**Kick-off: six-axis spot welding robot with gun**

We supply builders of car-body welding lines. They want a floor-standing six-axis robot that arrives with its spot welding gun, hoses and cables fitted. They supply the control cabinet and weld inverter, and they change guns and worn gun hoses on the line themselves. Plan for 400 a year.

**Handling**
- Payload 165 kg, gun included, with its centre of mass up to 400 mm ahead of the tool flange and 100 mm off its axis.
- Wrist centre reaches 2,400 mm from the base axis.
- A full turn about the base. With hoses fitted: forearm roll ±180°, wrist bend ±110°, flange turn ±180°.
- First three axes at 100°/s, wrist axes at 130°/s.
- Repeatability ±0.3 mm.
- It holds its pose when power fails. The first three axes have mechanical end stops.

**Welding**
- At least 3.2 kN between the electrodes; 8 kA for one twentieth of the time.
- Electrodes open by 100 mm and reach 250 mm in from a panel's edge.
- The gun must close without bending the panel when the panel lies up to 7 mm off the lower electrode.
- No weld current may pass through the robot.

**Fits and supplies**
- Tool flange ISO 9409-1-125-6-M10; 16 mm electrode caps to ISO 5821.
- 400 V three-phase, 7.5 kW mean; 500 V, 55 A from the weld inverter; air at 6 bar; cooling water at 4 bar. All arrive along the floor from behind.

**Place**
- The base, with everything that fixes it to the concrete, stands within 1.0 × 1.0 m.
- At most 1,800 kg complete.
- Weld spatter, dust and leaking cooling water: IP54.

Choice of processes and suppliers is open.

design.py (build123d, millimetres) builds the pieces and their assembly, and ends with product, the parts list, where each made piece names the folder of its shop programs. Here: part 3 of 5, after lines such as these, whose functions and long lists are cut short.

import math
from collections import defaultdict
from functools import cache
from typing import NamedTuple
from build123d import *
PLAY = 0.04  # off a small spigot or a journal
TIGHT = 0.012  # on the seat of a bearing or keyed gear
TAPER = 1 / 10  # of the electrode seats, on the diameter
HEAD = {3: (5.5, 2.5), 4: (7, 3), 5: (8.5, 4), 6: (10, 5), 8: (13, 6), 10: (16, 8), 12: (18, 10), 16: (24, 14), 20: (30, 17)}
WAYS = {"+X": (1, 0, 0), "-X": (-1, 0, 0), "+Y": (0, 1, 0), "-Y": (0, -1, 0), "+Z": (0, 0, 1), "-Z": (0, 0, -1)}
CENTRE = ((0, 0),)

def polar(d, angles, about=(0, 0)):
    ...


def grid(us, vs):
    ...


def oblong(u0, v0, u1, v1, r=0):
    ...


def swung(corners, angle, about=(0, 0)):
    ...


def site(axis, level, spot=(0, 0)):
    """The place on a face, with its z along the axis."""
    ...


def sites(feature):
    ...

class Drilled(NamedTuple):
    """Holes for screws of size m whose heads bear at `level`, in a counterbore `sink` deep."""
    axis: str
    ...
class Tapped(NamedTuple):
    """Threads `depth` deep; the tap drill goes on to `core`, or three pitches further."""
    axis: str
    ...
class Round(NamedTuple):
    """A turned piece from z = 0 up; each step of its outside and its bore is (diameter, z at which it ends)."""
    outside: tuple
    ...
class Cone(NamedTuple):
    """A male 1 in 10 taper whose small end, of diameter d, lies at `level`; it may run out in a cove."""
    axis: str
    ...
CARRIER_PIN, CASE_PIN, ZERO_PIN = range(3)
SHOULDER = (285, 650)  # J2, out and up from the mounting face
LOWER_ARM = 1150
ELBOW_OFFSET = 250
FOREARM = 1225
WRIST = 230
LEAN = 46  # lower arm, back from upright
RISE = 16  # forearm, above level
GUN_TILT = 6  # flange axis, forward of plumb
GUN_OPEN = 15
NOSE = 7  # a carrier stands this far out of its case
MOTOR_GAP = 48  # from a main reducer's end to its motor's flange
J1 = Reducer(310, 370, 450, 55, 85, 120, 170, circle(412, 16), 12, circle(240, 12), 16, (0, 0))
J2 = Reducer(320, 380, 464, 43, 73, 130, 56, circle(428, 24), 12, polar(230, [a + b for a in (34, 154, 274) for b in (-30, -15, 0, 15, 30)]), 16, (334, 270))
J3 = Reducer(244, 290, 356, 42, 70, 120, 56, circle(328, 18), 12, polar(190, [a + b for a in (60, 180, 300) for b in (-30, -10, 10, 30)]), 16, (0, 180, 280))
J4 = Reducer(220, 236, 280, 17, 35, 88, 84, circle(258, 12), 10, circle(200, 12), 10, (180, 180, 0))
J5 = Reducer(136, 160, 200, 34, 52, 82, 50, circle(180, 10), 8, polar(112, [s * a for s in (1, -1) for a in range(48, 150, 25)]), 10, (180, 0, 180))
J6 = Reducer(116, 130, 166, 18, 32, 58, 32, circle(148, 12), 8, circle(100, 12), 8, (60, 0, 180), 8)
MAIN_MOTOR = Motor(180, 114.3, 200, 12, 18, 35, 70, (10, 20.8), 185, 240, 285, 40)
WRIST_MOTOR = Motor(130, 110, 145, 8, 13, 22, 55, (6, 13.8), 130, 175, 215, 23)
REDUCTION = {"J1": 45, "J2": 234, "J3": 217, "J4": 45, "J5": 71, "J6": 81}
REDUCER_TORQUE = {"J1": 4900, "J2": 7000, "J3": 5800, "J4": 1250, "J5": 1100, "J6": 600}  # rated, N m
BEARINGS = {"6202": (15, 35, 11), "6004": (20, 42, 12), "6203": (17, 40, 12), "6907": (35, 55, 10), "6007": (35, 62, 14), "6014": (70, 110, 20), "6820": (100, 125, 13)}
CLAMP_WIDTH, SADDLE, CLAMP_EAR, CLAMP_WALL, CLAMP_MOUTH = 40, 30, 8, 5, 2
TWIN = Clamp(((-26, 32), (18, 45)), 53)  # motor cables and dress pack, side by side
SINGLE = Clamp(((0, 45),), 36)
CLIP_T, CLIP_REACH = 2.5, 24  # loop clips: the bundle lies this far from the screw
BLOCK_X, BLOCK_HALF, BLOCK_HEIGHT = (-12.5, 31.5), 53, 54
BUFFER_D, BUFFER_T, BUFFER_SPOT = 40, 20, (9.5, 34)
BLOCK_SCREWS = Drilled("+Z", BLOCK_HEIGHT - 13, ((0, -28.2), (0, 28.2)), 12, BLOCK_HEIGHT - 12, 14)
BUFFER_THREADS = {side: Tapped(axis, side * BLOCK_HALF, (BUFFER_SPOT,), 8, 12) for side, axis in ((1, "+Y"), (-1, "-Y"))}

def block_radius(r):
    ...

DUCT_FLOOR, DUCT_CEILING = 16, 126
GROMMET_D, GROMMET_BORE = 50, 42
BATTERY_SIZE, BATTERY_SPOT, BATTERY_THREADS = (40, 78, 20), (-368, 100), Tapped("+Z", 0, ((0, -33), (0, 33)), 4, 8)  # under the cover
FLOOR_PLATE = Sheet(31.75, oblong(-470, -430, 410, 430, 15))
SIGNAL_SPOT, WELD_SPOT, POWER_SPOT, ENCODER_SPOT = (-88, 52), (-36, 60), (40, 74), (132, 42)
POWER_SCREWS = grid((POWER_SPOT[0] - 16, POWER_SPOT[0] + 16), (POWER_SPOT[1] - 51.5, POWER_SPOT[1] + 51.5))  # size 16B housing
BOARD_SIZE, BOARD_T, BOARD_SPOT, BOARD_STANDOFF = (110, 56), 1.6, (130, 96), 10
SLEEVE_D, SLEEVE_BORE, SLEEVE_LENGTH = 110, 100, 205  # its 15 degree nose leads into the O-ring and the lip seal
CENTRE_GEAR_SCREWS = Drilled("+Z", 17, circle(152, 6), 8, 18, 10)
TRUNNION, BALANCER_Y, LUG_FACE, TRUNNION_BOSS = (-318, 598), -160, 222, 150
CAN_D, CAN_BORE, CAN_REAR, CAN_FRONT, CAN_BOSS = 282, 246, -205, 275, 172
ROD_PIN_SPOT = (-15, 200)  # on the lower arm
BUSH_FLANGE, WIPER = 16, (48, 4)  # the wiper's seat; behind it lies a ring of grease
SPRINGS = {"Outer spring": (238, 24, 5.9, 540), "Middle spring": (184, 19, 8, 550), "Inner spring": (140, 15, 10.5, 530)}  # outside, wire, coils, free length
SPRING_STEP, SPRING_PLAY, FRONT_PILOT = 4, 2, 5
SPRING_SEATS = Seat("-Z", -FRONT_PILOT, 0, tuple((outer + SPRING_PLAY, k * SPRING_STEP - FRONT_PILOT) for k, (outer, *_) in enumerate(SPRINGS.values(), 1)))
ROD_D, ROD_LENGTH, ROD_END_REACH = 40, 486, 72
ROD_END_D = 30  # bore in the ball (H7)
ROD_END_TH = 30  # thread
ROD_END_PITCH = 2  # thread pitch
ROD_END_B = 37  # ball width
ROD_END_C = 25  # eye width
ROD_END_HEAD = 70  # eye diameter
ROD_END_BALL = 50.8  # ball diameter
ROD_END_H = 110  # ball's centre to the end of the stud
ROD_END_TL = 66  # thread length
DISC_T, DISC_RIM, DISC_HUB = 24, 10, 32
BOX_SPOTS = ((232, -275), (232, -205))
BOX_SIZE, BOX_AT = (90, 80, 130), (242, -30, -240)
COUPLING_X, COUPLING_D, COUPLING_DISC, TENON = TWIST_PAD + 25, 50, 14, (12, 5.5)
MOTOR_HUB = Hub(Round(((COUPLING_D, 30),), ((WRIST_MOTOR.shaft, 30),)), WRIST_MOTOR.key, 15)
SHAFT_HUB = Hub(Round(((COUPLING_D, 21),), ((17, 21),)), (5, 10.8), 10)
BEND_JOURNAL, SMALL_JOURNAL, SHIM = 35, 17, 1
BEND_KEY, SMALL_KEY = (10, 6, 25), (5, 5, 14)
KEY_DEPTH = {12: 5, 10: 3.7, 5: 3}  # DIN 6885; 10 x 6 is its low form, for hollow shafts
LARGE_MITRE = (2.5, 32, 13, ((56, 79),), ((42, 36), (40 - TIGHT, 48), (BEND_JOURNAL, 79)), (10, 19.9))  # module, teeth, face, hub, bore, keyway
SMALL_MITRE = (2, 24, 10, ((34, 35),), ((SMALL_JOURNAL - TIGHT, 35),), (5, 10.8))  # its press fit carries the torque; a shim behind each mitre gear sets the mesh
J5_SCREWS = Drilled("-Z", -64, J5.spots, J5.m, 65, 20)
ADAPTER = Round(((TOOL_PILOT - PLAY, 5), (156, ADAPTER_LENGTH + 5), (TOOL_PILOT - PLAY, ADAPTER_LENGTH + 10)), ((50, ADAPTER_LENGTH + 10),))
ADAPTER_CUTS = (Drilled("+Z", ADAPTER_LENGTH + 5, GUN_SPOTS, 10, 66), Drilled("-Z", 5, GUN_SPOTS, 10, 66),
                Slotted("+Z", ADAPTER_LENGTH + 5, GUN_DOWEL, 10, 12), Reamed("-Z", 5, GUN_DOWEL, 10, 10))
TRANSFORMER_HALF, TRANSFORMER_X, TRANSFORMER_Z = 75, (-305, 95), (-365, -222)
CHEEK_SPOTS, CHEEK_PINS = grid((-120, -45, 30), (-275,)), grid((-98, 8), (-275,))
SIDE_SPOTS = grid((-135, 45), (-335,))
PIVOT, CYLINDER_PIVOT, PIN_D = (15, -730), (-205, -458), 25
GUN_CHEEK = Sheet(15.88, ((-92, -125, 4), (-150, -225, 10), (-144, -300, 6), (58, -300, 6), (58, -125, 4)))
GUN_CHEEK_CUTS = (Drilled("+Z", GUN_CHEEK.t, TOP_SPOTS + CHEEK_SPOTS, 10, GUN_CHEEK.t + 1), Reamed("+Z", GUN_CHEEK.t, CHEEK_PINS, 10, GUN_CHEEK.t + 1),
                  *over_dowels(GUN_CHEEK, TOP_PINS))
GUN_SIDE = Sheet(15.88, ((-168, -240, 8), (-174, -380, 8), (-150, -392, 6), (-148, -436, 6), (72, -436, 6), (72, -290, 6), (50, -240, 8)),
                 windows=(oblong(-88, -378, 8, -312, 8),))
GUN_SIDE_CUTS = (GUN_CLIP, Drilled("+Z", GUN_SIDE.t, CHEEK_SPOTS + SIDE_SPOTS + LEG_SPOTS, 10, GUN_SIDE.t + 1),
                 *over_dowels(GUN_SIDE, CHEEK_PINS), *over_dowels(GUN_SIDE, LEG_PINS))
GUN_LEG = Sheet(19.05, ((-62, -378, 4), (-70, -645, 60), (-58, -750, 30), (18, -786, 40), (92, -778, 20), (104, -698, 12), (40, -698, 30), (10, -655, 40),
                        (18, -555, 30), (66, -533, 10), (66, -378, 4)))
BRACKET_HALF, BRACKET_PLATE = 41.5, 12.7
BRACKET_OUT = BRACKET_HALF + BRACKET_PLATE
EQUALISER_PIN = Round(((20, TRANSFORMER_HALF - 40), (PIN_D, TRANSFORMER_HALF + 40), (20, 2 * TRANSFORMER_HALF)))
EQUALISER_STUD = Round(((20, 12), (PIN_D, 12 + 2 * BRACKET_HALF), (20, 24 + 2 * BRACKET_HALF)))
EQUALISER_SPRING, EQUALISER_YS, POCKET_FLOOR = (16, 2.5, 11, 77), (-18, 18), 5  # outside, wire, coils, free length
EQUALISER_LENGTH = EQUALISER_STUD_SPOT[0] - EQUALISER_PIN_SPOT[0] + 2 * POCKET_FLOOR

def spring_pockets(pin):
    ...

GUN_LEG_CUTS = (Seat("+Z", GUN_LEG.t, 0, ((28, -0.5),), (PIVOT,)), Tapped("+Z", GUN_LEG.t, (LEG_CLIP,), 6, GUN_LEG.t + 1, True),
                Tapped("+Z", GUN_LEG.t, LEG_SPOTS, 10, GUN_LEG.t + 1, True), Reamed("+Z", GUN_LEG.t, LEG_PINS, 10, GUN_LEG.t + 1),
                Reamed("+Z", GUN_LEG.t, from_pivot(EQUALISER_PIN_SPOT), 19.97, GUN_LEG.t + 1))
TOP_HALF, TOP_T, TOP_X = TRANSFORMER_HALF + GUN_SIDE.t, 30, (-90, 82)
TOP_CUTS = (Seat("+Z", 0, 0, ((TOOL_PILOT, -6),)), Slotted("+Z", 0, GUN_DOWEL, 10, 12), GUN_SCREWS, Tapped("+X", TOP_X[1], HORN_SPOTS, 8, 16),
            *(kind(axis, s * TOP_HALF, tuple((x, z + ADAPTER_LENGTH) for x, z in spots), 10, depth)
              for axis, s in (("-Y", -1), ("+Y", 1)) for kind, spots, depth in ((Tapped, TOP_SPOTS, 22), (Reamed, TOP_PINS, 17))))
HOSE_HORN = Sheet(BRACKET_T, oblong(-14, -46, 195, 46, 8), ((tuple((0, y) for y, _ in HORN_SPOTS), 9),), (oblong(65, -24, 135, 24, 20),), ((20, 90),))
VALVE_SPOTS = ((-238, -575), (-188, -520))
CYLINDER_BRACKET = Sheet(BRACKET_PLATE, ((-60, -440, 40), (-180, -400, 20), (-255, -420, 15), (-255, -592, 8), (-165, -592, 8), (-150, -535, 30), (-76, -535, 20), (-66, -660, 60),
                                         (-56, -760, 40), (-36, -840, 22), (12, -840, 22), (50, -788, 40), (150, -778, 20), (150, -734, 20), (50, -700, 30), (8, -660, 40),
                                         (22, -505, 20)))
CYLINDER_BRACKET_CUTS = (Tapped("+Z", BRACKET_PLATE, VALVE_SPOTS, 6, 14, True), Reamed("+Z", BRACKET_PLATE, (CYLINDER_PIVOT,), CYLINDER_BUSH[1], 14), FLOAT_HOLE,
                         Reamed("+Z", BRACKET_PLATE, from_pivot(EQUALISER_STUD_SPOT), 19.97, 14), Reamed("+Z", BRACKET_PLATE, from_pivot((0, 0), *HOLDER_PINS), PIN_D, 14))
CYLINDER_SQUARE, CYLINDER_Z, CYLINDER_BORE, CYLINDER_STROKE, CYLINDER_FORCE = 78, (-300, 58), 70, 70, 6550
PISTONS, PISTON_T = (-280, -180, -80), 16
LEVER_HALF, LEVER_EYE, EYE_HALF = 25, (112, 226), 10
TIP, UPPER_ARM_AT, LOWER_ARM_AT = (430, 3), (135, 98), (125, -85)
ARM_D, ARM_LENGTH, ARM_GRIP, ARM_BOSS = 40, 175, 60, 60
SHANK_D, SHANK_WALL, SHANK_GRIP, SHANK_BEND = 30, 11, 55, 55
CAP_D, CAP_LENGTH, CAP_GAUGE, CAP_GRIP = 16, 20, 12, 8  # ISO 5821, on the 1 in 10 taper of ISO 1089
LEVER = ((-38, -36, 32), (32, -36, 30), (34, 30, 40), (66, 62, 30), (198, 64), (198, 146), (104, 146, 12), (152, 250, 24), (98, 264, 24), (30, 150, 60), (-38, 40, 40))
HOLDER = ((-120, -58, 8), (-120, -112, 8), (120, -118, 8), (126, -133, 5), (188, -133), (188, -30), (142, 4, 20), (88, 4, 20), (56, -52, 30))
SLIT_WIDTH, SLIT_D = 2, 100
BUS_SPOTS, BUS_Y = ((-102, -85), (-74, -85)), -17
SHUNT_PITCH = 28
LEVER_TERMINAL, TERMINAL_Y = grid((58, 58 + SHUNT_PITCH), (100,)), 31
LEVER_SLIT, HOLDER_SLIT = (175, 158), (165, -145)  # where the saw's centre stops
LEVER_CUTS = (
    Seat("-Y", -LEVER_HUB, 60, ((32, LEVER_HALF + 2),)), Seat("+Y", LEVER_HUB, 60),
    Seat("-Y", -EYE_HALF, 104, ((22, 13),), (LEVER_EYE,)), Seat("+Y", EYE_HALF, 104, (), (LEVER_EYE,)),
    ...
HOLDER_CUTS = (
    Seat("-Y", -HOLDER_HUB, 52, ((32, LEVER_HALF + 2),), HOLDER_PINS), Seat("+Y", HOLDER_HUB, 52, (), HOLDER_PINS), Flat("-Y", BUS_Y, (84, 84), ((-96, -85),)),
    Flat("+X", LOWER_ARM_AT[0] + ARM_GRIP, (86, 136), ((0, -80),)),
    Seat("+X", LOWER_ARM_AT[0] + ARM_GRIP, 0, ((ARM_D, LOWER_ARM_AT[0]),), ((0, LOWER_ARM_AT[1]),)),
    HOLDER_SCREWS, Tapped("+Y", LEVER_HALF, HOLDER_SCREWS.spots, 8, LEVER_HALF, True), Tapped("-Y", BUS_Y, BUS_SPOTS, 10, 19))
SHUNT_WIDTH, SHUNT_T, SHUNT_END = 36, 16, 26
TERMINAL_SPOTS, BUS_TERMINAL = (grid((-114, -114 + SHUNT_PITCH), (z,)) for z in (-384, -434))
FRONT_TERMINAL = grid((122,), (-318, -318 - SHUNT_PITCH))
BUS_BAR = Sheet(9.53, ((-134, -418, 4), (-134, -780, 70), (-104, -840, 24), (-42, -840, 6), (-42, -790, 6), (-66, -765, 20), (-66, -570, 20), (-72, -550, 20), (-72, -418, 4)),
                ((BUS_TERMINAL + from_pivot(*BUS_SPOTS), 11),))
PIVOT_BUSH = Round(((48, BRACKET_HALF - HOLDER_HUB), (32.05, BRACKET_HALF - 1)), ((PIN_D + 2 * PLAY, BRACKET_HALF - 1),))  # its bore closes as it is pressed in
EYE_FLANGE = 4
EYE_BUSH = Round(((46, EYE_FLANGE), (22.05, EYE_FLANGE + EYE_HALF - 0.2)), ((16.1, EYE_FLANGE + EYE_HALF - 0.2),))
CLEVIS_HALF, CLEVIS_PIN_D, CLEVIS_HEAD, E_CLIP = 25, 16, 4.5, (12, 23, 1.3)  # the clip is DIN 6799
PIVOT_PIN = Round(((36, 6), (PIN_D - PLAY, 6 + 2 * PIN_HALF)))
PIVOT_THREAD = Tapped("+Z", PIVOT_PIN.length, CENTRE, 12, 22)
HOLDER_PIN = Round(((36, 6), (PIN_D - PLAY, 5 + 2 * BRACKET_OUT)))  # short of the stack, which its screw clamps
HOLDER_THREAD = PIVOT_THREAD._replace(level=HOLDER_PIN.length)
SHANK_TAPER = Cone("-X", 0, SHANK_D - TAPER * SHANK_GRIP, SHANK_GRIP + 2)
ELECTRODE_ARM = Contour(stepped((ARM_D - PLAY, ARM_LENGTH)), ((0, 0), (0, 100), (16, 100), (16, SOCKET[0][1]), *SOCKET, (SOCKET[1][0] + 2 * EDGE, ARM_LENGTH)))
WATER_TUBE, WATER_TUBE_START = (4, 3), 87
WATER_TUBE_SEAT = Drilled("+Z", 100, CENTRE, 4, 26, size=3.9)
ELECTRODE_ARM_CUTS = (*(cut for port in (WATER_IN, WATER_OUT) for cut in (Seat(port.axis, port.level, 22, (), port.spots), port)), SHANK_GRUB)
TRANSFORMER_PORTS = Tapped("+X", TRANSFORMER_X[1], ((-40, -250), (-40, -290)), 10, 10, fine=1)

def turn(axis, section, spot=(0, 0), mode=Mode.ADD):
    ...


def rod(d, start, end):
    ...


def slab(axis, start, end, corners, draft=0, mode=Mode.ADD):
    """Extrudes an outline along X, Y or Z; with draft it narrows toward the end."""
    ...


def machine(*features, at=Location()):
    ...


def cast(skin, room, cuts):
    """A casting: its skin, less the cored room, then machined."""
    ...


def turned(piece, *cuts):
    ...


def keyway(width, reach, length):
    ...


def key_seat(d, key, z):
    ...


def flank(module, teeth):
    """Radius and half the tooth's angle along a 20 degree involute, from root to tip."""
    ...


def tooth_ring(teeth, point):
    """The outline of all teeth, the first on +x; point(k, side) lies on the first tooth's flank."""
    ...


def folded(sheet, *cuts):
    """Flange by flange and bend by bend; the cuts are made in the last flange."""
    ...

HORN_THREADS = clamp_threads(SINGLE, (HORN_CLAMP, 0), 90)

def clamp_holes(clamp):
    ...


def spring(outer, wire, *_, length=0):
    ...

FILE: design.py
# ---------------------------------------------------------------- gun
def make_gun_adapter():
    return turned(ADAPTER, *ADAPTER_CUTS)


def make_gun_top_plate():
    with BuildPart() as part:
        slab("Z", -TOP_T, 0, oblong(TOP_X[0], -TOP_HALF, TOP_X[1], TOP_HALF))
        machine(*TOP_CUTS)
    return part.part


def make_gun_cheek():
    return folded(GUN_CHEEK, *GUN_CHEEK_CUTS)


def make_gun_side_plate():
    return folded(GUN_SIDE, *GUN_SIDE_CUTS)


def make_gun_leg():
    return folded(GUN_LEG, *GUN_LEG_CUTS)


def make_cylinder_bracket():
    return folded(CYLINDER_BRACKET, *CYLINDER_BRACKET_CUTS)


def make_hose_horn():
    return folded(HOSE_HORN, HORN_THREADS)


def make_bus_bar():
    return folded(BUS_BAR)


def slit(centre):
    """The saw's cut that lets a clamp close on its arm."""
    with BuildSketch(Plane.XZ) as path:
        with Locations((centre[0] + SLIT_D / 2, centre[1])):
            SlotCenterToCenter(SLIT_D, SLIT_D)
    extrude(path.sketch, SLIT_WIDTH / 2, both=True, mode=Mode.SUBTRACT)


def arm_boss(x, z):
    turn("X", ((0, x - 22), (ARM_D, x - 22), (ARM_BOSS, x - 4, 10), (ARM_BOSS, x + ARM_GRIP + 2), (0, x + ARM_GRIP + 2)), (0, z))


@cache
def moving_lever_casting():
    with BuildPart() as skin:
        for side in (-1, 1):
            slab("Y", 0, side * LEVER_HALF, LEVER, 2)
        arm_boss(*UPPER_ARM_AT)
        slab("Y", LEVER_HALF - 1, TERMINAL_Y + 2, oblong(40, 82, 104, 118, 6), 5)  # pad for the shunt
    return skin.part, None


def make_moving_lever():
    with BuildPart() as part:
        add(cast(*moving_lever_casting(), LEVER_CUTS))
        slit(LEVER_SLIT)
    return part.part


@cache
def fixed_holder_casting():
    with BuildPart() as skin:
        for side in (-1, 1):
            slab("Y", 0, side * LEVER_HALF, HOLDER, 2)
        arm_boss(*LOWER_ARM_AT)
    return skin.part, None

def make_fixed_holder():
    with BuildPart() as part:
        add(cast(*fixed_holder_casting(), HOLDER_CUTS))
        slit(HOLDER_SLIT)
    return part.part


def make_pivot_pin():
    return turned(PIVOT_PIN, PIVOT_THREAD)


def make_holder_pin():
    return turned(HOLDER_PIN, HOLDER_THREAD)


def make_equaliser_pin():
    return turned(EQUALISER_PIN, spring_pockets(EQUALISER_PIN))


def make_equaliser_stud():
    return turned(EQUALISER_STUD, spring_pockets(EQUALISER_STUD))


def make_equaliser_spring():
    return spring(*EQUALISER_SPRING, length=EQUALISER_LENGTH)


def make_pivot_bush():
    return turned(PIVOT_BUSH)


def make_eye_bush():
    return turned(EYE_BUSH)


def make_electrode_arm():
    return turned(ELECTRODE_ARM, WATER_TUBE_SEAT, *ELECTRODE_ARM_CUTS)


def shank_legs(arm):
    """How far a shank runs along its arm, and then across to its cap."""
    return TIP[0] - arm[0] - ELECTRODE_ARM.length + SHANK_GRIP, abs(TIP[1] - arm[1]) - CAP_LENGTH + CAP_GRIP


def cap_seat(arm):
    along, across = shank_legs(arm)
    return Cone("+Z", across, CAP_GAUGE - TAPER * CAP_GRIP, CAP_GRIP + 2, 10, ((along, 0),))


def shank(arm):
    along, across = shank_legs(arm)
    with BuildPart() as part:
        with BuildLine():
            FilletPolyline((0, 0, 0), (along, 0, 0), (along, 0, across), radius=SHANK_BEND)
        with BuildSketch(Plane.YZ):
            Circle(SHANK_D / 2)
            Circle(SHANK_D / 2 - SHANK_WALL, mode=Mode.SUBTRACT)
        sweep()
        machine(cap_seat(arm), SHANK_TAPER)
    return part.part


def make_upper_shank():
    return shank(UPPER_ARM_AT)


def make_lower_shank():
    return shank(LOWER_ARM_AT)


# ---------------------------------------------------------------- bought parts
def hexagon(across_flats):
    return polar(across_flats / math.cos(math.radians(30)), range(0, 360, 60))


def octagon(square, corner):
    a, b = square / 2, square / 2 - corner
    return (a, -b), (a, b), (b, a), (-b, a), (-a, b), (-a, -b), (-b, -a), (b, -a)


def make_ring(bore, outside, width):
    with BuildPart() as part:
        turn("Z", oblong(bore, 0, outside, width))
    return part.part


def make_screw(m, length):
    head, key = HEAD[m]
    with BuildPart() as part:
        turn("Z", ((0, -length), (m, -length), (m, 0), (head, 0), (head, 0.9 * m), (head - 0.2 * m, m), (0, m)))
        slab("Z", 0.45 * m, m, hexagon(key), mode=Mode.SUBTRACT)
    return part.part


def make_set_screw():
    with BuildPart() as part:
        turn("Z", ((0, -10), (4, -10), (6, -9), (6, 0), (0, 0)))
        slab("Z", -3, 0, hexagon(3), mode=Mode.SUBTRACT)
    return part.part


def make_nut(m, across_flats, height):
    with BuildPart() as part:
        slab("Z", 0, height, hexagon(across_flats))
        Cylinder(m / 2, 3 * height, mode=Mode.SUBTRACT)
    return part.part


def make_dowel(d, length):
    return turned(Round(((d, length),)))


def make_e_clip():
    groove, outside, t = E_CLIP
    with BuildPart() as part:
        turn("Z", oblong(groove, 0, outside, t))
        slab("Z", 0, t, oblong(-outside, -5.2, 0, 5.2), mode=Mode.SUBTRACT)
    return part.part


def make_key(width, height, length):
    with BuildPart() as part:
        with BuildSketch(Plane.YZ):
            SlotOverall(length, width, rotation=90)
        extrude(amount=height)
    return part.part


def make_grease_plug():
    with BuildPart() as part:
        turn("Z", ((0, -7), (10, -7), (10, 0), (14, 0), (14, 3), (0, 3)))
        slab("Z", -2, 3, hexagon(5), mode=Mode.SUBTRACT)
    return part.part


def make_loop_clip(d):
    with BuildPart() as part:
        slab("Z", 0, CLIP_T, oblong(-8, -7.5, CLIP_REACH, 7.5))
        turn("Y", oblong(d, -7.5, d + 2 * CLIP_T, 7.5), (CLIP_REACH, d / 2 + CLIP_T))
        machine(Drilled("+Z", CLIP_T, CENTRE, 6, 3))
    return part.part


def make_standoff():
    with BuildPart() as part:
        slab("Z", 0, BOARD_STANDOFF, hexagon(5.5))
        turn("Z", rod(3, -4.5, 0))
        turn("Z", rod(3, 3, BOARD_STANDOFF), mode=Mode.SUBTRACT)
    return part.part


def make_o_ring(seat):
    with BuildPart() as part:
        Torus(seat / 2 - 1, 1.5)
    return part.part


def o_ring_groove(seat, z):
    turn("Z", oblong(seat - 5, z - 2, seat + 1, z + 2), mode=Mode.SUBTRACT)


def make_lip_seal():
    with BuildPart() as part:
        turn("Z", ((130, 0), (130, 12), (114, 12), (110, 3), (114, 1), (117, 9), (125, 9), (126, 0)))
    return part.part


def make_wiper():
    with BuildPart() as part:
        turn("Z", ((WIPER[0], 0), WIPER, (43, WIPER[1]), (42, 0), (ROD_D - 0.3, -2), (ROD_D - 0.3, -3), (42, -3), (45, 0)))
    return part.part


def make_grease_nipple():
    with BuildPart() as part:
        slab("Z", 0, 3, hexagon(7))
        turn("Z", ((0, -5), (6, -5), (6, 3), (4.5, 4), (4.5, 6), (6.5, 8, 1), (4, 10), (0, 10)))
    return part.part


def make_buffer():
    with BuildPart() as part:
        turn("Z", ((0, -10), (8, -10), (8, 0), (BUFFER_D, 0), (BUFFER_D, BUFFER_T, 3), (0, BUFFER_T)))
    return part.part


def make_grommet():
    with BuildPart() as part:
        turn("Z", ((GROMMET_BORE, -3), (56, -3), (56, 0), (GROMMET_D, 0), (GROMMET_D, 12), (56, 12), (56, 15), (GROMMET_BORE, 15)))
    return part.part


def make_battery():
    with BuildPart() as part:
        Box(*BATTERY_SIZE, align=(Align.CENTER, Align.CENTER, Align.MAX))
        fillet(part.edges().filter_by(Axis.Z), 4)
        machine(BATTERY_THREADS)
    return part.part


def make_coupling_hub(hub):
    length = hub.blank.length
    with BuildPart() as part:
        turn("Z", rod(COUPLING_D, 0, length))
        slab("Z", length, length + TENON[1], swung(oblong(-24, -TENON[0] / 2, 24, TENON[0] / 2), 90 * (hub is MOTOR_HUB)))
        turn("Z", rod(hub.blank.bore[0][0], 0, length + TENON[1]), mode=Mode.SUBTRACT)
        keyway(*hub.keyway, length + TENON[1])
        machine(hub.grub_hole())
    return part.part


def make_coupling_disc():
    with BuildPart() as part:
        turn("Z", rod(COUPLING_D, 0, COUPLING_DISC))
        slab("Z", 0, TENON[1], oblong(-TENON[0] / 2, -30, TENON[0] / 2, 30), mode=Mode.SUBTRACT)
        slab("Z", COUPLING_DISC - TENON[1], COUPLING_DISC, oblong(-30, -TENON[0] / 2, 30, TENON[0] / 2), mode=Mode.SUBTRACT)
    return part.part


def make_end_cap():
    with BuildPart() as part:
        turn("Z", ((0, 0), (90, 0), (90, -8), (85, -8), (85, -2), (0, -2)))
    return part.part


def race(size):
    bore, outside, _ = size
    return bore + (0.32 if bore < 30 else 0.5) * (outside - bore)


def make_inner_ring(size):
    return make_ring(size[0], race(size), size[2])


def make_outer_ring(size):
    return make_ring(race(size) + 0.06, size[1], size[2])


def case_dowel(r):
    """In the side of the flange that lies on the link."""
    return r.pin_hole(CASE_PIN, *(("+Z", -r.front) if r is J5 else ("-Z", -r.back)), depth=r.pin)


def carrier_dowel(r):
    return r.pin_hole(CARRIER_PIN, "+Z", 0, depth=r.pin)


def make_reducer_case(r):
    """The pin ring with the outer races of both main bearings."""
    bore, waist = r.carrier + 0.06, r.carrier - 5.94
    with BuildPart() as part:
        turn("Z", ((bore, -NOSE), (r.spigot - PLAY, -NOSE), (r.spigot - PLAY, -r.front), (r.flange, -r.front, 2), (r.flange, -r.back), (r.spigot - PLAY, -r.back),
                   (r.spigot - PLAY, -r.length), (bore, -r.length), (bore, -r.back), (waist, -r.back), (waist, -r.front), (bore, -r.front)))
        o_ring_groove(r.spigot, -r.back - 8)
        machine(r.case_holes(), case_dowel(r))
        if r.pins[ZERO_PIN:]:
            machine(r.pin_hole(ZERO_PIN, "+Z", -r.front, depth=r.back - r.front + 1))
    return part.part


def make_reducer_carrier(r):
    """The output carrier with its crankshafts and cycloidal discs."""
    with BuildPart() as part:
        turn("Z", ((r.input, 0), (r.carrier - PLAY, 0), (r.carrier - PLAY, 0.03 - r.front), (r.carrier - 6, 0.03 - r.front), (r.carrier - 6, -0.03 - r.back),
                   (r.carrier - PLAY, -0.03 - r.back), (r.carrier - PLAY, -r.length), (r.input, -r.length), (r.input, -40), (r.input + 10, -40), (r.input + 10, -30), (r.input, -30)))
        if r is J1:
            turn("Z", oblong(SLEEVE_D + 0.4, -12, r.input + 2, 0))
            turn("Z", rod(SLEEVE_D + 4.8, -8, -4), mode=Mode.SUBTRACT)  # for the O-ring round the cable sleeve
        if r is J5:
            turn("Z", rod(60, -23, 0), mode=Mode.SUBTRACT)
        machine(J5_SCREWS if r is J5 else r.carrier_threads(), carrier_dowel(r))
    return part.part


def input_journal(r, start, end):
    """An input gear where it runs in its carrier."""
    turn("Z", rod(r.input - 0.06, start, end))
    turn("Z", rod(r.input + 9, -39.95, -30.05))


J1_INPUT_THREADS = Tapped("-Z", -J1.length - 4, CENTRE_GEAR_SCREWS.spots, 8, 16)


def make_j1_input():
    with BuildPart() as part:
        input_journal(J1, -J1.length - 4, -20)
        turn("Z", rod(130 - PLAY, -J1.length - 14, -20))
        turn("Z", rod(116, -150, 0), mode=Mode.SUBTRACT)
        machine(J1_INPUT_THREADS)
    return part.part


def make_main_input(r):
    with BuildPart() as part:
        input_journal(r, -r.length - MOTOR_GAP + 12, -20)
        floor = -r.length - MOTOR_GAP + MAIN_MOTOR.reach + 2
        turn("Z", rod(MAIN_MOTOR.shaft, -200, floor), mode=Mode.SUBTRACT)
        slab("Z", -200, floor, oblong(0, -MAIN_MOTOR.key[0] / 2, MAIN_MOTOR.key[1], MAIN_MOTOR.key[0] / 2), mode=Mode.SUBTRACT)
    return part.part


def make_j4_input():
    with BuildPart() as part:
        input_journal(J4, -J4.length, -10)
        turn("Z", ((0, 0), (48, 0), (48, -41), (60, -41), (60, -90), (0, -90)), mode=Mode.SUBTRACT)
        slab("Z", -90, -41, oblong(0, -6, 33.3, 6), mode=Mode.SUBTRACT)
    return part.part


J5_KEY, J6_KEY = -7, -69


def make_j5_input():
    with BuildPart() as part:
        input_journal(J5, -60, -22)
        turn("Z", rod(BEND_JOURNAL + TIGHT, -22, 8))
        key_seat(BEND_JOURNAL, BEND_KEY, J5_KEY)
    return part.part


def make_j6_input():
    with BuildPart() as part:
        input_journal(J6, -60, -15)
        turn("Z", rod(SMALL_JOURNAL + TIGHT, -78, -60))
        key_seat(SMALL_JOURNAL, SMALL_KEY, J6_KEY)
    return part.part


def make_mitre_gear(module, teeth, face, hub, bore, key):
    """A straight mitre gear whose pitch cone has its apex at the origin."""
    cone = module * teeth / math.sqrt(2)
    side, inner = flank(module, teeth * math.sqrt(2)), 1 - face / cone
    heel = lambda r: (r / math.sqrt(2), (2 * cone - r) / math.sqrt(2))  # radius and z on the back cone

    def section(z):
        def point(k, s):
            radius, level = heel(side[k][0])
            angle = s * side[k][1] * math.sqrt(2)
            return radius * z / level * math.cos(angle), radius * z / level * math.sin(angle), z
        return Face(tooth_ring(teeth, point))

    (root_r, root_z), (tip_r, tip_z) = heel(side[0][0] - 1), heel(side[-1][0] + 0.5)
    with BuildPart() as part:
        loft([section(inner * tip_z - 1), section(root_z + 1)], ruled=True)
        turn("Z", ((0, inner * root_z), (2 * inner * root_r, inner * root_z), (2 * inner * tip_r, inner * tip_z), (2 * tip_r, tip_z), (2 * root_r, root_z), (0, root_z)), mode=Mode.INTERSECT)
        for d, end in hub:
            turn("Z", rod(d, root_z - 1, end))
        for d, end in bore:
            turn("Z", rod(d, 0, end), mode=Mode.SUBTRACT)
        keyway(*key, hub[-1][1])
    return part.part


def make_stator(m):
    with BuildPart() as part:
        slab("Z", -m.flange, 0, oblong(-m.square / 2, -m.square / 2, m.square / 2, m.square / 2, 12))
        slab("Z", -m.stator, -m.flange, octagon(m.square, 0.34 * m.square))
        turn("Z", rod(m.pilot - PLAY, 0, 8))
        o_ring_groove(m.pilot, 4)
        turn("Z", rod(m.shaft + 5, -m.stator, 8), mode=Mode.SUBTRACT)
        turn("Z", rod(m.square / 2 + 1, -m.stator + 15, -25), mode=Mode.SUBTRACT)
        machine(m.holes())
    return part.part


def make_brake(m):
    """The rear housing with the brake's magnet and the power socket."""
    (x, y, z), half = m.power_socket(), m.plug / 2 + 3.5
    with BuildPart() as part:
        slab("Z", -m.brake, -m.stator, octagon(m.square - 4, 0.33 * m.square))
        slab("Z", z - 42, z - 14, oblong(m.square / 2 - 20, y - half, x + half, y + half, 6))
        turn("Z", rod(m.plug, z - 14, z), (x, y))
        turn("Z", rod(m.shaft + 5, -m.brake, -m.stator), mode=Mode.SUBTRACT)
        turn("Z", rod(0.6 * m.square + 2, -m.stator - 20.3, -m.stator - 11.7), mode=Mode.SUBTRACT)
    return part.part


def make_encoder(m):
    x, y, z = m.encoder_socket()
    with BuildPart() as part:
        turn("Z", ((0, -m.brake), (0.7 * m.square, -m.brake), (0.66 * m.square, -m.encoder, 8), (0, -m.encoder)))
        slab("Z", z - 34, z - 12, oblong(20, y - 10, x + 10, y + 10, 5))
        turn("Z", rod(12, z - 12, z), (x, y))
        turn("Z", ((0, -m.brake), (12, -m.brake), (12, -m.brake - 12), (52, -m.brake - 12), (52, -m.brake - 18), (0, -m.brake - 18)), mode=Mode.SUBTRACT)
    return part.part


def make_rotor(m):
    """Keyed shaft, magnet stack, brake disc and code disc."""
    with BuildPart() as part:
        turn("Z", rod(m.shaft - PLAY / 2, 0, m.reach))
        turn("Z", rod(m.shaft + 4.94, -m.brake + 2, 8))
        turn("Z", rod(m.square / 2, -m.stator + 15.05, -25.05))
        turn("Z", rod(0.6 * m.square, -m.stator - 20, -m.stator - 12))
        turn("Z", ((0, -m.brake + 2), (10, -m.brake + 2), (10, -m.brake - 14), (48, -m.brake - 14), (48, -m.brake - 16), (0, -m.brake - 16)))
        slab("Z", 18, m.reach - 3, oblong(0, -m.key[0] / 2, m.key[1] - 0.3, m.key[0] / 2))
    return part.part


def make_bulkhead(m, across_flats, nose, bore):
    """A union or coupler through a plate: its hexagon bears on z = 0, and it ends 28 each side."""
    with BuildPart() as part:
        slab("Z", 0, 8, hexagon(across_flats))
        turn("Z", ((0, -28), (m - 2, -28), (m - 2, -18), (m, -18), (m, 8), (nose, 8), (nose, 28, 1), (0, 28)))
        if bore:
            Cylinder(bore / 2, 60, mode=Mode.SUBTRACT)
    return part.part


def make_power_socket():
    with BuildPart() as part:
        slab("Z", 0, 5, oblong(-22, -57, 22, 57, 4))
        slab("Z", 5, 28, oblong(-21.5, -46.5, 21.5, 46.5, 5))
        slab("Z", 14, 28, oblong(-18, -43, 18, 43, 3), mode=Mode.SUBTRACT)
        slab("Z", -14, 0, oblong(-17, -42, 17, 42, 3))
        machine(Drilled("+Z", 5, tuple((u - POWER_SPOT[0], v - POWER_SPOT[1]) for u, v in POWER_SCREWS), 4, 6))
    return part.part


def make_hose_fitting():
    with BuildPart() as part:
        slab("Z", 0, 8, hexagon(17))
        turn("Z", ((0, -7), (10, -7), (10, 8), (16, 8), (16, 24, 1), (0, 24)))
        Cylinder(3.5, 60, mode=Mode.SUBTRACT)
    return part.part


BOX_SOCKETS = ((-14, 48), (-14, 24))


def make_junction_box():
    length, depth, height = BOX_SIZE
    with BuildPart() as part:
        slab("Y", 0, -depth, oblong(0, -height / 2, length, height / 2, 8))
        fillet(part.edges().group_by(Axis.Y)[0], 4)
        slab("Y", 0, -4, oblong(-20, -50, 10, 50, 5))
        for spot in BOX_SOCKETS:
            turn("X", rod(12, length, length + 12), spot)
        machine(Drilled("-Y", -4, tuple((x - BOX_AT[0], z - BOX_AT[2]) for x, z in BOX_SPOTS), 6, 5))
    return part.part


WELD_INLET = (TRANSFORMER_X[0] - 24, 0, -300)
TRANSFORMER_THREADS = (*(Tapped(axis, s * TRANSFORMER_HALF, CHEEK_SPOTS + SIDE_SPOTS, 10, 20) for axis, s in (("-Y", -1), ("+Y", 1))),
                       Tapped("+Y", BUS_Y, TERMINAL_SPOTS, 10, 20, True), Tapped("+Y", TERMINAL_Y, FRONT_TERMINAL, 10, 22), TRANSFORMER_PORTS)


def make_transformer():
    (rear, front), (low, high) = TRANSFORMER_X, TRANSFORMER_Z
    with BuildPart() as part:
        slab("X", rear + 90, front, oblong(-TRANSFORMER_HALF, low, TRANSFORMER_HALF, high, 8))
        slab("X", rear + 90, rear, oblong(-66, low + 8, 66, high - 8, 14), 4)  # primary terminal cover
        slab("X", rear + 78, rear + 90, oblong(-72, low + 2, 72, high - 2, 8))
        turn("X", rod(40, WELD_INLET[0], rear), WELD_INLET[1:])
        for side in (-1, 1):
            slab("Y", side * 50, side * 68, oblong(rear + 14, low + 34, rear + 70, high - 34, 6))  # its lids, with their screws
            for spot in grid((rear + 23, rear + 61), (low + 43, high - 43)):
                turn("Y", rod(9, side * 68, side * 72), spot)
        slab("Y", BUS_Y - 19, BUS_Y, oblong(-130, -399, -70, low + 5))  # secondary terminals
        slab("Y", -10, TERMINAL_Y, oblong(front - 5, low, 140, low + 64))
        machine(*TRANSFORMER_THREADS)
    return part.part


CYLINDER_PORTS = (CYLINDER_Z[0] + 18, -187)


def make_cylinder_barrel():
    (rear, front), half = CYLINDER_Z, CYLINDER_SQUARE / 2
    with BuildPart() as part:
        turn("Z", rod(CYLINDER_BORE + 6, rear, front))
        for z0, z1 in ((rear, rear + 30), (-199, -175), (-99, -75), (-18, front)):
            slab("Z", z0, z1, oblong(-half, -half, half, half, 7))
        for spot in grid((-32, 32), (-32, 32)):
            turn("Z", rod(9, rear - 6, 0), spot)  # tie rods
        turn("Y", rod(30, 0.2 - BRACKET_HALF, BRACKET_HALF - 0.2))
        turn("Y", rod(20 - PLAY, 1 - BRACKET_OUT, BRACKET_OUT - 1))
        for z in CYLINDER_PORTS:
            turn("X", rod(14, half - 1, half + 10), (0, z))
        turn("Z", rod(20.06, -200, front), mode=Mode.SUBTRACT)
        for z in PISTONS:
            turn("Z", rod(CYLINDER_BORE, z, z + CYLINDER_STROKE + PISTON_T), mode=Mode.SUBTRACT)
    return part.part


def make_cylinder_rod():
    with BuildPart() as part:
        turn("Z", rod(20, PISTONS[0], CYLINDER_REACH - 50))
        for z in PISTONS:
            turn("Z", rod(CYLINDER_BORE - 0.1, z, z + PISTON_T))
        slab("Y", -CLEVIS_HALF, CLEVIS_HALF, ((-16, CYLINDER_REACH - 64), (16, CYLINDER_REACH - 64), (16, CYLINDER_REACH + 17, 15), (-16, CYLINDER_REACH + 17, 15)))
        slab("Y", -EYE_HALF - EYE_FLANGE - 0.3, EYE_HALF + EYE_FLANGE + 0.3, oblong(-20, CYLINDER_REACH - 46, 20, CYLINDER_REACH + 20), mode=Mode.SUBTRACT)
        turn("Y", rod(CLEVIS_PIN_D, -30, 30), (0, CYLINDER_REACH), Mode.SUBTRACT)
    return part.part


VALVE, VALVE_T = oblong(-252, -590, -176, -440, 5), 40
VALVE_PORTS = {"air": -575, "close": -548, "open": -521, "signal": -470}  # on its rear face


def make_valve():
    with BuildPart() as part:
        slab("Z", 0, VALVE_T, VALVE)
        slab("Z", VALVE_T, VALVE_T + 12, oblong(-230, -555, -198, -455, 4))  # solenoid
        for z in VALVE_PORTS.values():
            turn("X", rod(14, -264, -250), (z, VALVE_T / 2))
        machine(Drilled("+Z", VALVE_T, VALVE_SPOTS, 6, VALVE_T + 1))
    return part.part


SHUNT_SCREWS = Drilled("+Z", SHUNT_WIDTH, grid((0, SHUNT_PITCH), (0,)), 10, SHUNT_WIDTH + 1)
SHUNT_THREADS = Tapped("-Z", 0, SHUNT_SCREWS.spots, 10, 24)


def make_shunt_end(holes):
    """The foils are press-welded solid round two screws, and leave toward x."""
    with BuildPart() as part:
        slab("Z", 0, SHUNT_WIDTH, oblong(-SHUNT_END / 2, -SHUNT_END / 2, SHUNT_PITCH + SHUNT_END / 2, SHUNT_END / 2, 3))
        machine(holes)
    return part.part


def make_water_tube(arm):
    along, across = shank_legs(arm)
    start, tip = WATER_TUBE_START - ELECTRODE_ARM.length + SHANK_GRIP, across + 1
    with BuildPart() as part:
        with BuildLine():
            FilletPolyline((start, 0, 0), (along, 0, 0), (along, 0, tip), radius=SHANK_BEND)
        with BuildSketch(Plane.YZ.offset(start)):
            Circle(WATER_TUBE[0] / 2)
            Circle(WATER_TUBE[1] / 2, mode=Mode.SUBTRACT)
        sweep()
        slab("Y", -5, 5, ((along - 2, tip + 1), (along + 3, tip - 4), (along + 3, tip + 1)), mode=Mode.SUBTRACT)  # cut aslant, so that the cap can't shut it
    return part.part


def make_electrode_cap():
    mouth, deep = CAP_GAUGE - 2 * TIGHT, 9.5
    with BuildPart() as part:
        turn("Z", ((mouth, 0), (CAP_D, 0), (CAP_D, CAP_LENGTH, 5), (0, CAP_LENGTH), (0, deep + 2), (mouth - TAPER * deep, deep)))
    return part.part


def point(frame, x=0, y=0, z=0):
    return tuple(round(v, 4) for v in (frame * Pos(x, y, z)).position)


def way(frame, axis, length=1):
    return tuple(round(v * length, 7) for v in (frame * Pos(*WAYS[axis])).position - frame.position)


def aimed(frame, target):
    """The frame turned about y so that its z points at the target, and the distance to it."""
    to = (frame.inverse() * target).position
    return frame * Rot(0, math.degrees(math.atan2(to.X, to.Z)), 0), to.length


FLIP = Rot(180, 0, 0)
BASE = Pos(0, 0, FLOOR_PLATE.t)
ARM = BASE * Pos(SHOULDER[0], 0, SHOULDER[1]) * Rot(0, -90 - LEAN, 0)
UPPER = Pos((ARM * Pos(LOWER_ARM, 0, 0)).position) * Rot(0, -RISE, 0) * Pos(0, 0, ELBOW_OFFSET)
CENTRE_OF_WRIST = UPPER * Pos(FOREARM, 0, 0)
BEND = 90 + RISE - GUN_TILT
TILT = CENTRE_OF_WRIST * Rot(0, BEND, 0)
GUN = TILT * Pos(WRIST, 0, 0) * Rot(0, -90, 0)
FIXED_JAW = GUN * Pos(PIVOT[0], 0, PIVOT[1])
MOVING_JAW = FIXED_JAW * Rot(0, -GUN_OPEN, 0)
EYE = MOVING_JAW * Pos(LEVER_EYE[0], 0, LEVER_EYE[1])
CYLINDER, CYLINDER_REACH = aimed(GUN * Pos(CYLINDER_PIVOT[0], 0, CYLINDER_PIVOT[1]), EYE)
GUN_STROKE = aimed(CYLINDER, FIXED_JAW * Pos(LEVER_EYE[0], 0, LEVER_EYE[1]))[1] - CYLINDER_REACH
ROD_EYE = ARM * Pos(ROD_PIN_SPOT[0], BALANCER_Y, ROD_PIN_SPOT[1])
CAN, ROD_REACH = aimed(BASE * Pos(TRUNNION[0], BALANCER_Y, TRUNNION[1]), ROD_EYE)
CAN *= Rot(0, 0, 180)
DISC_Z = ROD_REACH - ROD_END_REACH - ROD_LENGTH
SPRING_FEET = {name: DISC_Z - DISC_T + DISC_RIM + k * SPRING_STEP for k, name in enumerate(SPRINGS)}
SPRING_LENGTH = CAN_FRONT + SPRING_SEATS.steps[0][1] - SPRING_FEET["Outer spring"]


def make_rod_end_body():
    with BuildPart() as body:
        with Locations(Location((0, 0, 0), (90, 0, 0))):
            Cylinder(ROD_END_HEAD / 2, ROD_END_C)
        fillet(body.edges().filter_by(GeomType.CIRCLE), ROD_END_C * 0.15)
        with BuildSketch(Plane.XZ):  # half of the neck and stud, turned about z
            with BuildLine():
                Polyline((0, -ROD_END_BALL / 4 - ROD_END_HEAD / 4), (ROD_END_TH * 0.58, -ROD_END_BALL / 4 - ROD_END_HEAD / 4), (ROD_END_TH * 0.56, -ROD_END_HEAD / 2 - ROD_END_PITCH), (ROD_END_TH / 2, ROD_END_TL - ROD_END_H), (ROD_END_TH / 2, ROD_END_PITCH - ROD_END_H), (ROD_END_TH / 2 - ROD_END_PITCH * 0.7, -ROD_END_H), (0, -ROD_END_H), close=True)
            make_face()
        revolve(axis=Axis.Z)
        with Locations(Location((0, ROD_END_C / 2, 0), (90, 0, 0)), Location((0, -ROD_END_C / 2, 0), (90, 0, 0))):
            Cylinder(ROD_END_BALL * 0.35 + ROD_END_HEAD * 0.15, ROD_END_C * 0.1, mode=Mode.SUBTRACT)  # the race lies a little below the eye's faces
        Sphere(ROD_END_BALL / 2 + 0.03, mode=Mode.SUBTRACT)
    return body.part


def make_rod_end_ball():
    with BuildPart() as ball:
        Sphere(ROD_END_BALL / 2)
        Box(ROD_END_BALL, ROD_END_B, ROD_END_BALL, mode=Mode.INTERSECT)
        with Locations(Location((0, 0, 0), (90, 0, 0))):
            Cylinder(ROD_END_D / 2, ROD_END_B, mode=Mode.SUBTRACT)
    return ball.part


# ---------------------------------------------------------------- the parts list
LIGHT, DARK, GREEN, OCHRE = "#d6d2c2 paint", "#474c52 paint", "#a9c2a0 paint", "#c08a34 paint"
IRON, MILD, GEAR_STEEL, ALUMINIUM = "ductile iron", "mild steel S235", "case-hardening steel 16MnCr5", "aluminium 6061-T6"
MADE = {
    (IRON, DARK): ["Base"],
    (IRON, OCHRE): ["Fork bracket"],
    (IRON, "#a9aba4 paint"): ["Turret", "Balancer can", "Front plate"],
    (IRON, LIGHT): ["Lower arm", "Elbow housing", "Drum", "Forearm", "Wrist body", "Tilt housing"],
    ("aluminium A356", LIGHT): ["Wrist cover"],
    (ALUMINIUM, LIGHT): ["Reducer cover"],
    (MILD, "#8f9088 paint"): ["Floor plate", "Can cap"],
    (MILD, DARK): ["Connector plate", "Hatch cover", "Hose guard", "Shoulder cover", "Arm cover"],
    ("aluminium 7075-T6", DARK): ["Cylinder bracket"],
    ("structural steel S355", DARK): ["Clamp post", "Elbow bracket", "Junction plate", "Hose horn", "Stop track"],
    (MILD, LIGHT): ["Shoulder guard", "Stop block"],
    (GEAR_STEEL, "steel"): ["Centre gear", "Swing pinion", "Roll pinion", "Roll wheel", "Bend pinion", "Bend wheel", "Wrist gear", "Idler gear"],
    ("steel C45", "blackened steel"): ["Cable sleeve", "Spring disc", "Wrist trunnion", "Bearing sleeve", "Tool flange", "Equaliser pin", "Equaliser stud"],
    ("alloy steel 42CrMo4", "blackened steel"): ["Stop pin", "Holder pin"],
    ("alloy steel 42CrMo4", "chrome"): ["Balancer rod"],
    ("alloy steel 42CrMo4", "steel"): ["Roll shaft", "Bend shaft", "Twist shaft", "Cross shaft", "Idler pin", "Pivot pin"],
    ("alloy steel 42CrMo4", "#8f9088 paint"): ["Trunnion pin", "Rod pin"],
    ("phosphor bronze", "bronze"): ["Rod bush"],
    ("spring steel", "blackened steel"): [*SPRINGS, "Equaliser spring"],
    (ALUMINIUM, "aluminium"): ["Twin saddle", "Twin strap", "Hose saddle", "Hose strap"],
    (ALUMINIUM, "#2c2c28 paint"): ["Gun adapter"],
    (ALUMINIUM, GREEN): ["Gun top plate", "Gun cheek", "Gun side plate", "Gun leg"],
    ("brass CC754S", "bronze"): ["Moving lever", "Fixed holder"],
    ("copper", "copper"): ["Bus bar", "Electrode arm", "Upper shank", "Lower shank"],
    ("phenolic laminate", "#6b4a2b plastic"): ["Pivot bush", "Eye bush"],
    ("acetal (POM)", "black plastic"): ["Cable mouth"],
    ("rubber NBR", "black rubber"): ["Hatch gasket"],
    ("FR4", "green"): ["Encoder board"]}
pieces = {name: {"folder": name.lower().replace(" ", "_"), "material": material, "finish": finish} for (material, finish), names in MADE.items() for name in names}
places, bodies, joins = defaultdict(list), defaultdict(list, base=[]), []


def threads(*features):
    return [{"male": False, "d": f.m, "pitch": f.pitch, "from": point(at), "to": point(at, z=-f.depth)} for f in features for at in sites(f)]


def male(d, pitch, start, end):
    return [{"male": True, "d": d, "pitch": pitch, "from": (0, 0, start), "to": (0, 0, end)}]


def buy(name, bought, grams, finish="steel", material="steel C45", **more):
    pieces[name] = {"bought": bought, "grams": grams, "finish": finish, "material": material, **more}


for axis, unit, kg, gear_kg in (("J1", J1, 72, 9), ("J2", J2, 100, 2.4), ("J3", J3, 60, 2.2), ("J4", J4, 25, 1.8), ("J5", J5, 11, 1), ("J6", J6, 6, 0.35)):
    label = f"two-stage cycloidal reducer {unit.flange} mm, {REDUCTION[axis]}:1, {REDUCER_TORQUE[axis]} N m, with main bearings and output seal"
    case_share = 340 if unit is J4 else 370  # grams in each kilogram; the length of J4 is mostly carrier
    buy(f"{axis} reducer case", label, kg * case_share, LIGHT)
    buy(f"{axis} reducer carrier", label, kg * (1000 - case_share), threads=[] if unit is J5 else threads(unit.carrier_threads()))
    buy(f"{axis} reducer input", label, gear_kg * 1000, threads=threads(J1_INPUT_THREADS) if unit is J1 else [])
for size, kg, label in (("Main", 30, "5.5 kW 400 V 35 N m, to 4000 rpm, 180 mm flange"), ("Wrist", 10, "1.8 kW 400 V 11.5 N m, to 4000 rpm, 130 mm flange")):
    for name, share, finish in (("stator", 560, "black paint"), ("rotor", 250, "steel"), ("brake", 160, "black paint"), ("encoder", 30, "dark grey paint")):
        buy(f"{size} motor {name}", f"AC servo motor {label}, with 24 V spring brake and absolute encoder", kg * share, finish)
buy("Large mitre gear", "hardened mitre gear m2.5, 32 teeth, bored 35", 720)
buy("Small mitre gear", "hardened mitre gear m2, 24 teeth, bored 17", 120)
buy("Grease plug", "screw plug DIN908 M10x1 with sealing ring", 7, "zinc steel", threads=male(10, 1, 0, -7))
buy("Lip seal", "rotary shaft seal 110 x 130 x 12, type A, nbr", 90, "black rubber", "rubber NBR")
buy("End cap", "sealing end cap 90 x 8, nbr on steel", 60, "black rubber", "rubber NBR")
buy("Trunnion bush", "wrapped composite bush 50 x 55 x 30", 90, "bronze", "phosphor bronze")
buy("Cylinder bush", "wrapped composite bush 20 x 23 x 12", 9, "bronze", "phosphor bronze")
buy("Rod end", "rod end M30 x 2, male, right-hand, bore 30, 88 kN", 792.5, "zinc steel", threads=male(ROD_END_TH, ROD_END_PITCH, ROD_END_TL - ROD_END_H, -ROD_END_H))
buy("Rod end ball", pieces["Rod end"]["bought"], 277.5, "chrome", "bearing steel 100Cr6")
buy("Lock nut M30", "thin hexagon nut ISO 8675 M30x2", 110, "zinc steel", threads=threads(Tapped("+Z", 15, CENTRE, ROD_END_TH, 15, fine=ROD_END_PITCH)))
buy("Standoff", "male-female hexagon standoff M3 x 10, brass", 2, "brass", "brass", threads=male(3, 0.5, 0, -4.5) + threads(Tapped("+Z", BOARD_STANDOFF, CENTRE, 3, 7)))
buy("Hose union", "bulkhead hose union M16x1.5, brass", 70, "brass", "brass", threads=male(16, 1.5, 0, -18))
buy("Signal coupler", "M12 bulkhead coupler, 4 pins, 250 V 4 A", 25, "nickel", "brass", threads=male(12, 1, 0, -18))
buy("Encoder coupler", "M23 bulkhead coupler, 17 pins, thread M20x1.5", 70, "nickel", "brass", threads=male(20, 1.5, 0, -18))
buy("Weld coupler", "M40 bulkhead power coupler, 6 pins, 630 V 70 A", 260, "nickel", "brass", threads=male(40, 1.5, 0, -18))
buy("Lock nut M40", "lock nut M40x1.5, brass", 25, "nickel", "brass", threads=threads(Tapped("+Z", 6, CENTRE, 40, 6, fine=1.5)))
buy("Power socket", "heavy-duty modular bulkhead socket size 16B, 500 V, with 40 A contacts for the main motors and 10 A for the rest", 280, "grey paint", "aluminium A380")
buy("Hose fitting", "hose fitting M10x1 for 16 mm hose, brass", 25, "brass", "brass", threads=male(10, 1, 0, -7))
buy("Junction box", "signal junction box IP67 with two M12 sockets, 24 V", 700, "black paint", "aluminium A380")
buy("Transformer", "water-cooled MFDC welding transformer 500 V 60 kVA with thermal switch", 32000, "#cdbf9c paint", threads=threads(*TRANSFORMER_THREADS))
buy("Cylinder barrel", f"three-piston air cylinder {CYLINDER_BORE} x {CYLINDER_STROKE} with trunnions and clevis, {CYLINDER_FORCE} N at 6 bar", 4200, "aluminium", ALUMINIUM)
buy("Cylinder rod", pieces["Cylinder barrel"]["bought"], 1900)
buy("Valve", "5/2 solenoid valve 24 V 4 W with push-in ports and silencers", 900, "#c9b8ac paint", ALUMINIUM)
buy("Electrode cap", "female electrode cap ISO 5821, 16 x 20, CuCrZr", 25, "copper", "copper")
buy("Pivot washer", "hardened clamping washer DIN 6340 M12", 32, "blackened steel")
buy("Clevis pin", "headed clevis pin 16 x 55 with groove for a DIN6799 12 clip", 100, "zinc steel")
buy("Stop washer", "hardened clamping washer DIN 6340 M16", 64, "blackened steel")
buy("Leg bush", "flanged wrapped composite bush 25 x 28 x 16.5", 20, "bronze", "phosphor bronze")
buy("Steady bush", "oil-filled sintered bronze bush ISO 2795, 18 x 22 x 18", 15, "bronze", "sintered bronze")
buy("Small shim", "shim ring DIN988 17 x 24, chosen to suit", 2)
buy("Large shim", "shim ring DIN988 35 x 45, chosen to suit", 5)
for name, hub, grams in (("Motor hub", MOTOR_HUB, 135), ("Shaft hub", SHAFT_HUB, 105)):
    buy(name, f"Oldham coupling hub {COUPLING_D} mm, bored {hub.blank.bore[0][0]} with keyway", grams, "aluminium", "aluminium 7075-T6", threads=threads(hub.grub_hole()))
buy("Coupling disc", f"Oldham coupling disc {COUPLING_D} mm, 30 N m", 25, "black plastic", "acetal (POM)")
buy("Buffer", "polyurethane stop buffer 40 x 20 on a steel plate with M8 stud", 55, "black rubber", "TPU", threads=male(8, 1.25, 0, -10))
buy("Wiper", "metal-cased rod wiper 40 x 48 x 4/7, nbr", 10, "black rubber", "rubber NBR")
buy("Grease nipple", "grease nipple DIN71412 A M6", 3, "zinc steel", threads=male(6, 1, 0, -5))
buy("Grommet", "split sealing grommet for 13 cables, 50 mm hole", 30, "black rubber", "rubber NBR")
buy("Battery", "lithium thionyl chloride primary battery pack 3.6 V 7.2 Ah in its box, with fuse and lead", 75, "black plastic", "ABS", threads=threads(BATTERY_THREADS))
for side in ("Upper", "Lower"):
    buy(f"{side} water tube", "PTFE tube 4 x 3, cut to length", 4, "white plastic", "PTFE", flexible=True)
buy("Shunt end", "press-welded end of a laminated shunt, 0.1 mm copper foils, 36 x 16, drilled for M10", 390, "copper", "copper")
buy("Shunt foot", "press-welded end of a laminated shunt, 0.1 mm copper foils, 36 x 16, tapped M10", 410, "copper", "copper", threads=threads(SHUNT_THREADS))
buy("Earth washer", "serrated lock washer DIN6798 M5", 0.3, "zinc steel")
pieces["Earth screw"] = {"bought": "ISO4762 M5x6"}
pieces["E clip"] = {"bought": "DIN6799 12"}
pieces["Set screw"] = {"bought": "ISO4026 M6x10"}
for thread in ("M12x1", "M16x1.5", "M20x1.5"):
    pieces[f"Lock nut {thread[:3]}"] = {"bought": f"ISO4035 {thread}"}
for size in ("6x16", "8x16", "10x20", "10x30"):
    pieces[f"Dowel {size}"] = {"bought": f"ISO2338 {size}"}


# ---------------------------------------------------------------- steps of assembly
def fit(piece, body, *spots):
    """Places copies of a piece on a body, and gives their names."""
    names = [f"{piece}-{len(places[piece]) + k + 1}" for k in range(len(spots))]
    places[piece] += spots
    bodies[body] += names
    return names


def last(piece):
    return f"{piece}-{len(places[piece])}"


def put(names, frame=None, axis="+Z", travel=60):
    return {"put": names, "from": way(frame, axis), "travel": travel} if frame else {"put": names}


def mount(piece, body, at, axis="+Z", travel=60, **join):
    """One copy that comes along its own axis; press=copy or glue=copy joins it to another."""
    names = fit(piece, body, at)
    joins.extend([names[0], other, kind] for kind, other in join.items())
    return put(names, at, axis, travel)


def group(name, steps, frame, axis="+Z", travel=200):
    return [{"group": name, "steps": steps}, put(["@" + name], frame, axis, travel)]


def screws(body, frame, holes, length, side=None, over=2):
    """Socket screws of grade 12.9, set in thread locker; under an overhang they are brought in from a side."""
    name = f"Screw M{holes.m}x{length}"
    pieces[name] = {"bought": f"ISO4762 M{holes.m}x{length}"}
    names = fit(name, body, *[frame * at for at in sites(holes)])
    if side:
        return {"put": names, "path": [way(frame, holes.axis, length + holes.sink + over), way(frame, side, 450)]}
    return put(names, frame, holes.axis, length + 5)


def tucked_screws(body, frame, holes, length):
    near = [spot for spot, at in zip(holes.spots, sites(holes)) if at.position.Y < -1]
    far = [spot for spot in holes.spots if spot not in near]
    return [screws(body, frame, holes._replace(spots=spots), length, side) for spots, side in ((near, "-Y"), (far, "+Y"))]


def plugs(body, frame, ports, piece="Grease plug"):
    return put(fit(piece, body, *[frame * at for at in sites(ports)]), frame, ports.axis, 15)


def earth(body, frame, thread):
    at = frame * sites(thread)[0]
    return [mount("Earth washer", body, at, travel=10), mount("Earth screw", body, at * Pos(0, 0, 1), travel=10)]

def grub(body, at, shaft, z):
    return mount("Set screw", body, at * site("-X", -shaft / 2 - 10, (0, z)), travel=15)


def key(body, shaft, d, size, z):
    name = "Key {}x{}x{}".format(*size)
    buy(name, "round-ended feather key {} x {} x {}, C45".format(*size), round(math.prod(size) * 0.0073, 1))
    return mount(name, body, places[shaft][-1] * Pos(d / 2 - KEY_DEPTH[size[0]], 0, z), "+X", 8, press=last(shaft))


def o_ring(body, at, seat):
    name = f"O ring {seat - 5:.0f}"
    pieces[name] = {"bought": f"ORING {seat - 5:g}x3"}
    return {"put": fit(name, body, at), "in_place": "opened"}


def bearing(number, at, inner, outer, axis="+Z", travel=60):
    """Both rings, pressed in with retaining compound; inner and outer are each (body, the copy that holds the ring, or None if it floats)."""
    names = []
    for ring, (body, seat) in (("inner", inner), ("outer", outer)):
        bore, outside, width = BEARINGS[number]
        if bore < 30:
            pieces[f"Bearing {number} {ring}"] = {"bought": f"BEARING {number}"}
        else:
            buy(f"Bearing {number} {ring}", f"ball bearing {number}-2RS, {bore} x {outside} x {width}", round((outside ** 2 - bore ** 2) * width / 480), material="bearing steel 100Cr6")
        names += fit(f"Bearing {number} {ring}", body, at)
        if seat:
            joins.append([names[-1], seat, "press"])
    return put(names, at, axis, travel)


def reducer(axis, unit, case, carrier, spin=0):
    """A reducer with its O-ring and its two dowels; case and carrier are each (body, place)."""
    names = [*fit(f"{axis} reducer case", *case), *fit(f"{axis} reducer carrier", *carrier), *fit(f"{axis} reducer input", f"{axis} input", case[1] * Rot(0, 0, spin))]
    return [put(names), o_ring(case[0], case[1] * Pos(0, 0, -unit.back - 8), unit.spigot),
            *(mount(f"Dowel {unit.pin}x{2 * unit.pin}", body, at * sites(hole)[0] * Pos(0, 0, -unit.pin), travel=20, press=name)
              for (body, at), hole, name in zip((case, carrier), (case_dowel(unit), carrier_dowel(unit)), names))]


def block_spots(unit, angle):
    """The two case screws that hold a stop block."""
    return [spot for spot in unit.case_spots if math.dist(spot, polar(2 * block_radius(unit), [angle])[0]) < BLOCK_HALF]


def case_screws(body, at, unit, blocks):
    taken = [spot for angle, _ in blocks for spot in block_spots(unit, angle)]
    return screws(body, at, unit.case_holes()._replace(spots=[spot for spot in unit.case_spots if spot not in taken]), 50)


def stop_blocks(body, at, unit, blocks):
    """Each block with its buffer, on two longer case screws."""
    steps = []
    for angle, side in blocks:
        block, name = at * Rot(0, 0, angle) * Pos(block_radius(unit), 0, -unit.front), f"{body} stop {angle}"
        steps += [{"group": name, "steps": [put(fit("Stop block", body, block)), plugs(body, block, BUFFER_THREADS[side], "Buffer")]},
                  {"put": ["@" + name], "path": [way(block, "+X", 4), way(block, "+Z", 260)]},
                  screws(body, at, BLOCK_SCREWS._replace(level=BLOCK_SCREWS.level - unit.front, spots=block_spots(unit, angle)), 90)]
    return steps


def shim(size, body, at):
    """The shim behind a mitre gear whose apex is there."""
    return mount(f"{size} shim", body, at * Pos(0, 0, (LARGE_MITRE if size == "Large" else SMALL_MITRE)[3][-1][1]), "-Z")


def motor(axis, size, body, rotor, at, spin=0, pinion=None):
    """A motor with its O-ring and pinion (piece, gear, z), and its four screws."""
    unit, shaft = MAIN_MOTOR if size == "Main" else WRIST_MOTOR, at * Rot(0, 0, spin)
    names = [name for part in ("stator", "brake", "encoder") for name in fit(f"{size} motor {part}", body, at)] + fit(f"{size} motor rotor", rotor, shaft)
    motors[axis] = (unit, at, *names)
    steps = [put(names), o_ring(body, at * Pos(0, 0, 4), unit.pilot)]
    if pinion:
        piece, gear, z = pinion
        steps += [mount(piece, rotor, shaft * Pos(0, 0, z)), grub(rotor, shaft, unit.shaft - PLAY / 2, z + gear.grub)]
    return [*group(f"{axis} motor", steps, at, "-Z", 90), screws(body, at, unit.holes(), 35 if size == "Main" else 25)]


def clamp(name, kind, body, foot, side=None, length=50):
    """A saddle on a pad, along whose y the bundle runs; its strap goes on once the harnesses are laid."""
    # A thin bundle is packed out with rubber tape, which is not drawn
    unit, at = TWIN if kind == "Twin" else SINGLE, foot * Pos(0, 0, SADDLE)
    closing.extend([mount(f"{kind} strap", body, at, side or "+Z", 450 if side else 10), screws(body, at, clamp_holes(unit), length, side, 22)])
    clamps[name] = last(f"{kind} strap"), [at * Pos(x, 0, 0) for x, _ in unit.bores]
    return [mount(f"{kind} saddle", body, at, travel=10)]


def duct_clamp(name, x, y):
    """A clamp on the floor of the duct; it comes in through the open underside, and a driver reaches its screws through the holes above them."""
    at = BASE * Pos(x, y, DUCT_FLOOR + SADDLE) * Rot(0, 0, 90)
    path = [(0, 0, 52), (45, 0, 0), (0, -y, -40), (-x - 45, 0, 0), (0, 0, -150)]
    closing.extend([{"put": fit("Hose strap", "base", at), "path": path}, {"put": screws("base", at, clamp_holes(SINGLE), 50)["put"], "path": path}])
    clamps[name] = last("Hose strap"), [at]
    return [{"put": fit("Hose saddle", "base", at), "path": path}]


def clip(name, d, body, at):
    """A loop clip on its screw; the bundle lies toward x and runs along y."""
    buy(f"Loop clip {d}", f"cushioned steel loop clamp for a {d} mm bundle, M6", d, "zinc steel")
    steps = [mount(f"Loop clip {d}", body, at, travel=10), screws(body, at, Drilled("+Z", CLIP_T, CENTRE, 6, 0), 12)]
    clamps[name] = last(f"Loop clip {d}"), [at * Pos(CLIP_REACH, 0, d / 2 + CLIP_T)]
    return steps


def bulkheads(piece, m, body, plate, t, spots):
    """Unions through a plate from its underside, with their nuts on top."""
    return [put(fit(piece, body, *[plate * site("-Z", 0, s) for s in spots]), plate, "-Z", 30),
            put(fit(f"Lock nut M{m}", body, *[plate * site("+Z", t, s) for s in spots]), plate, "+Z", 30)]
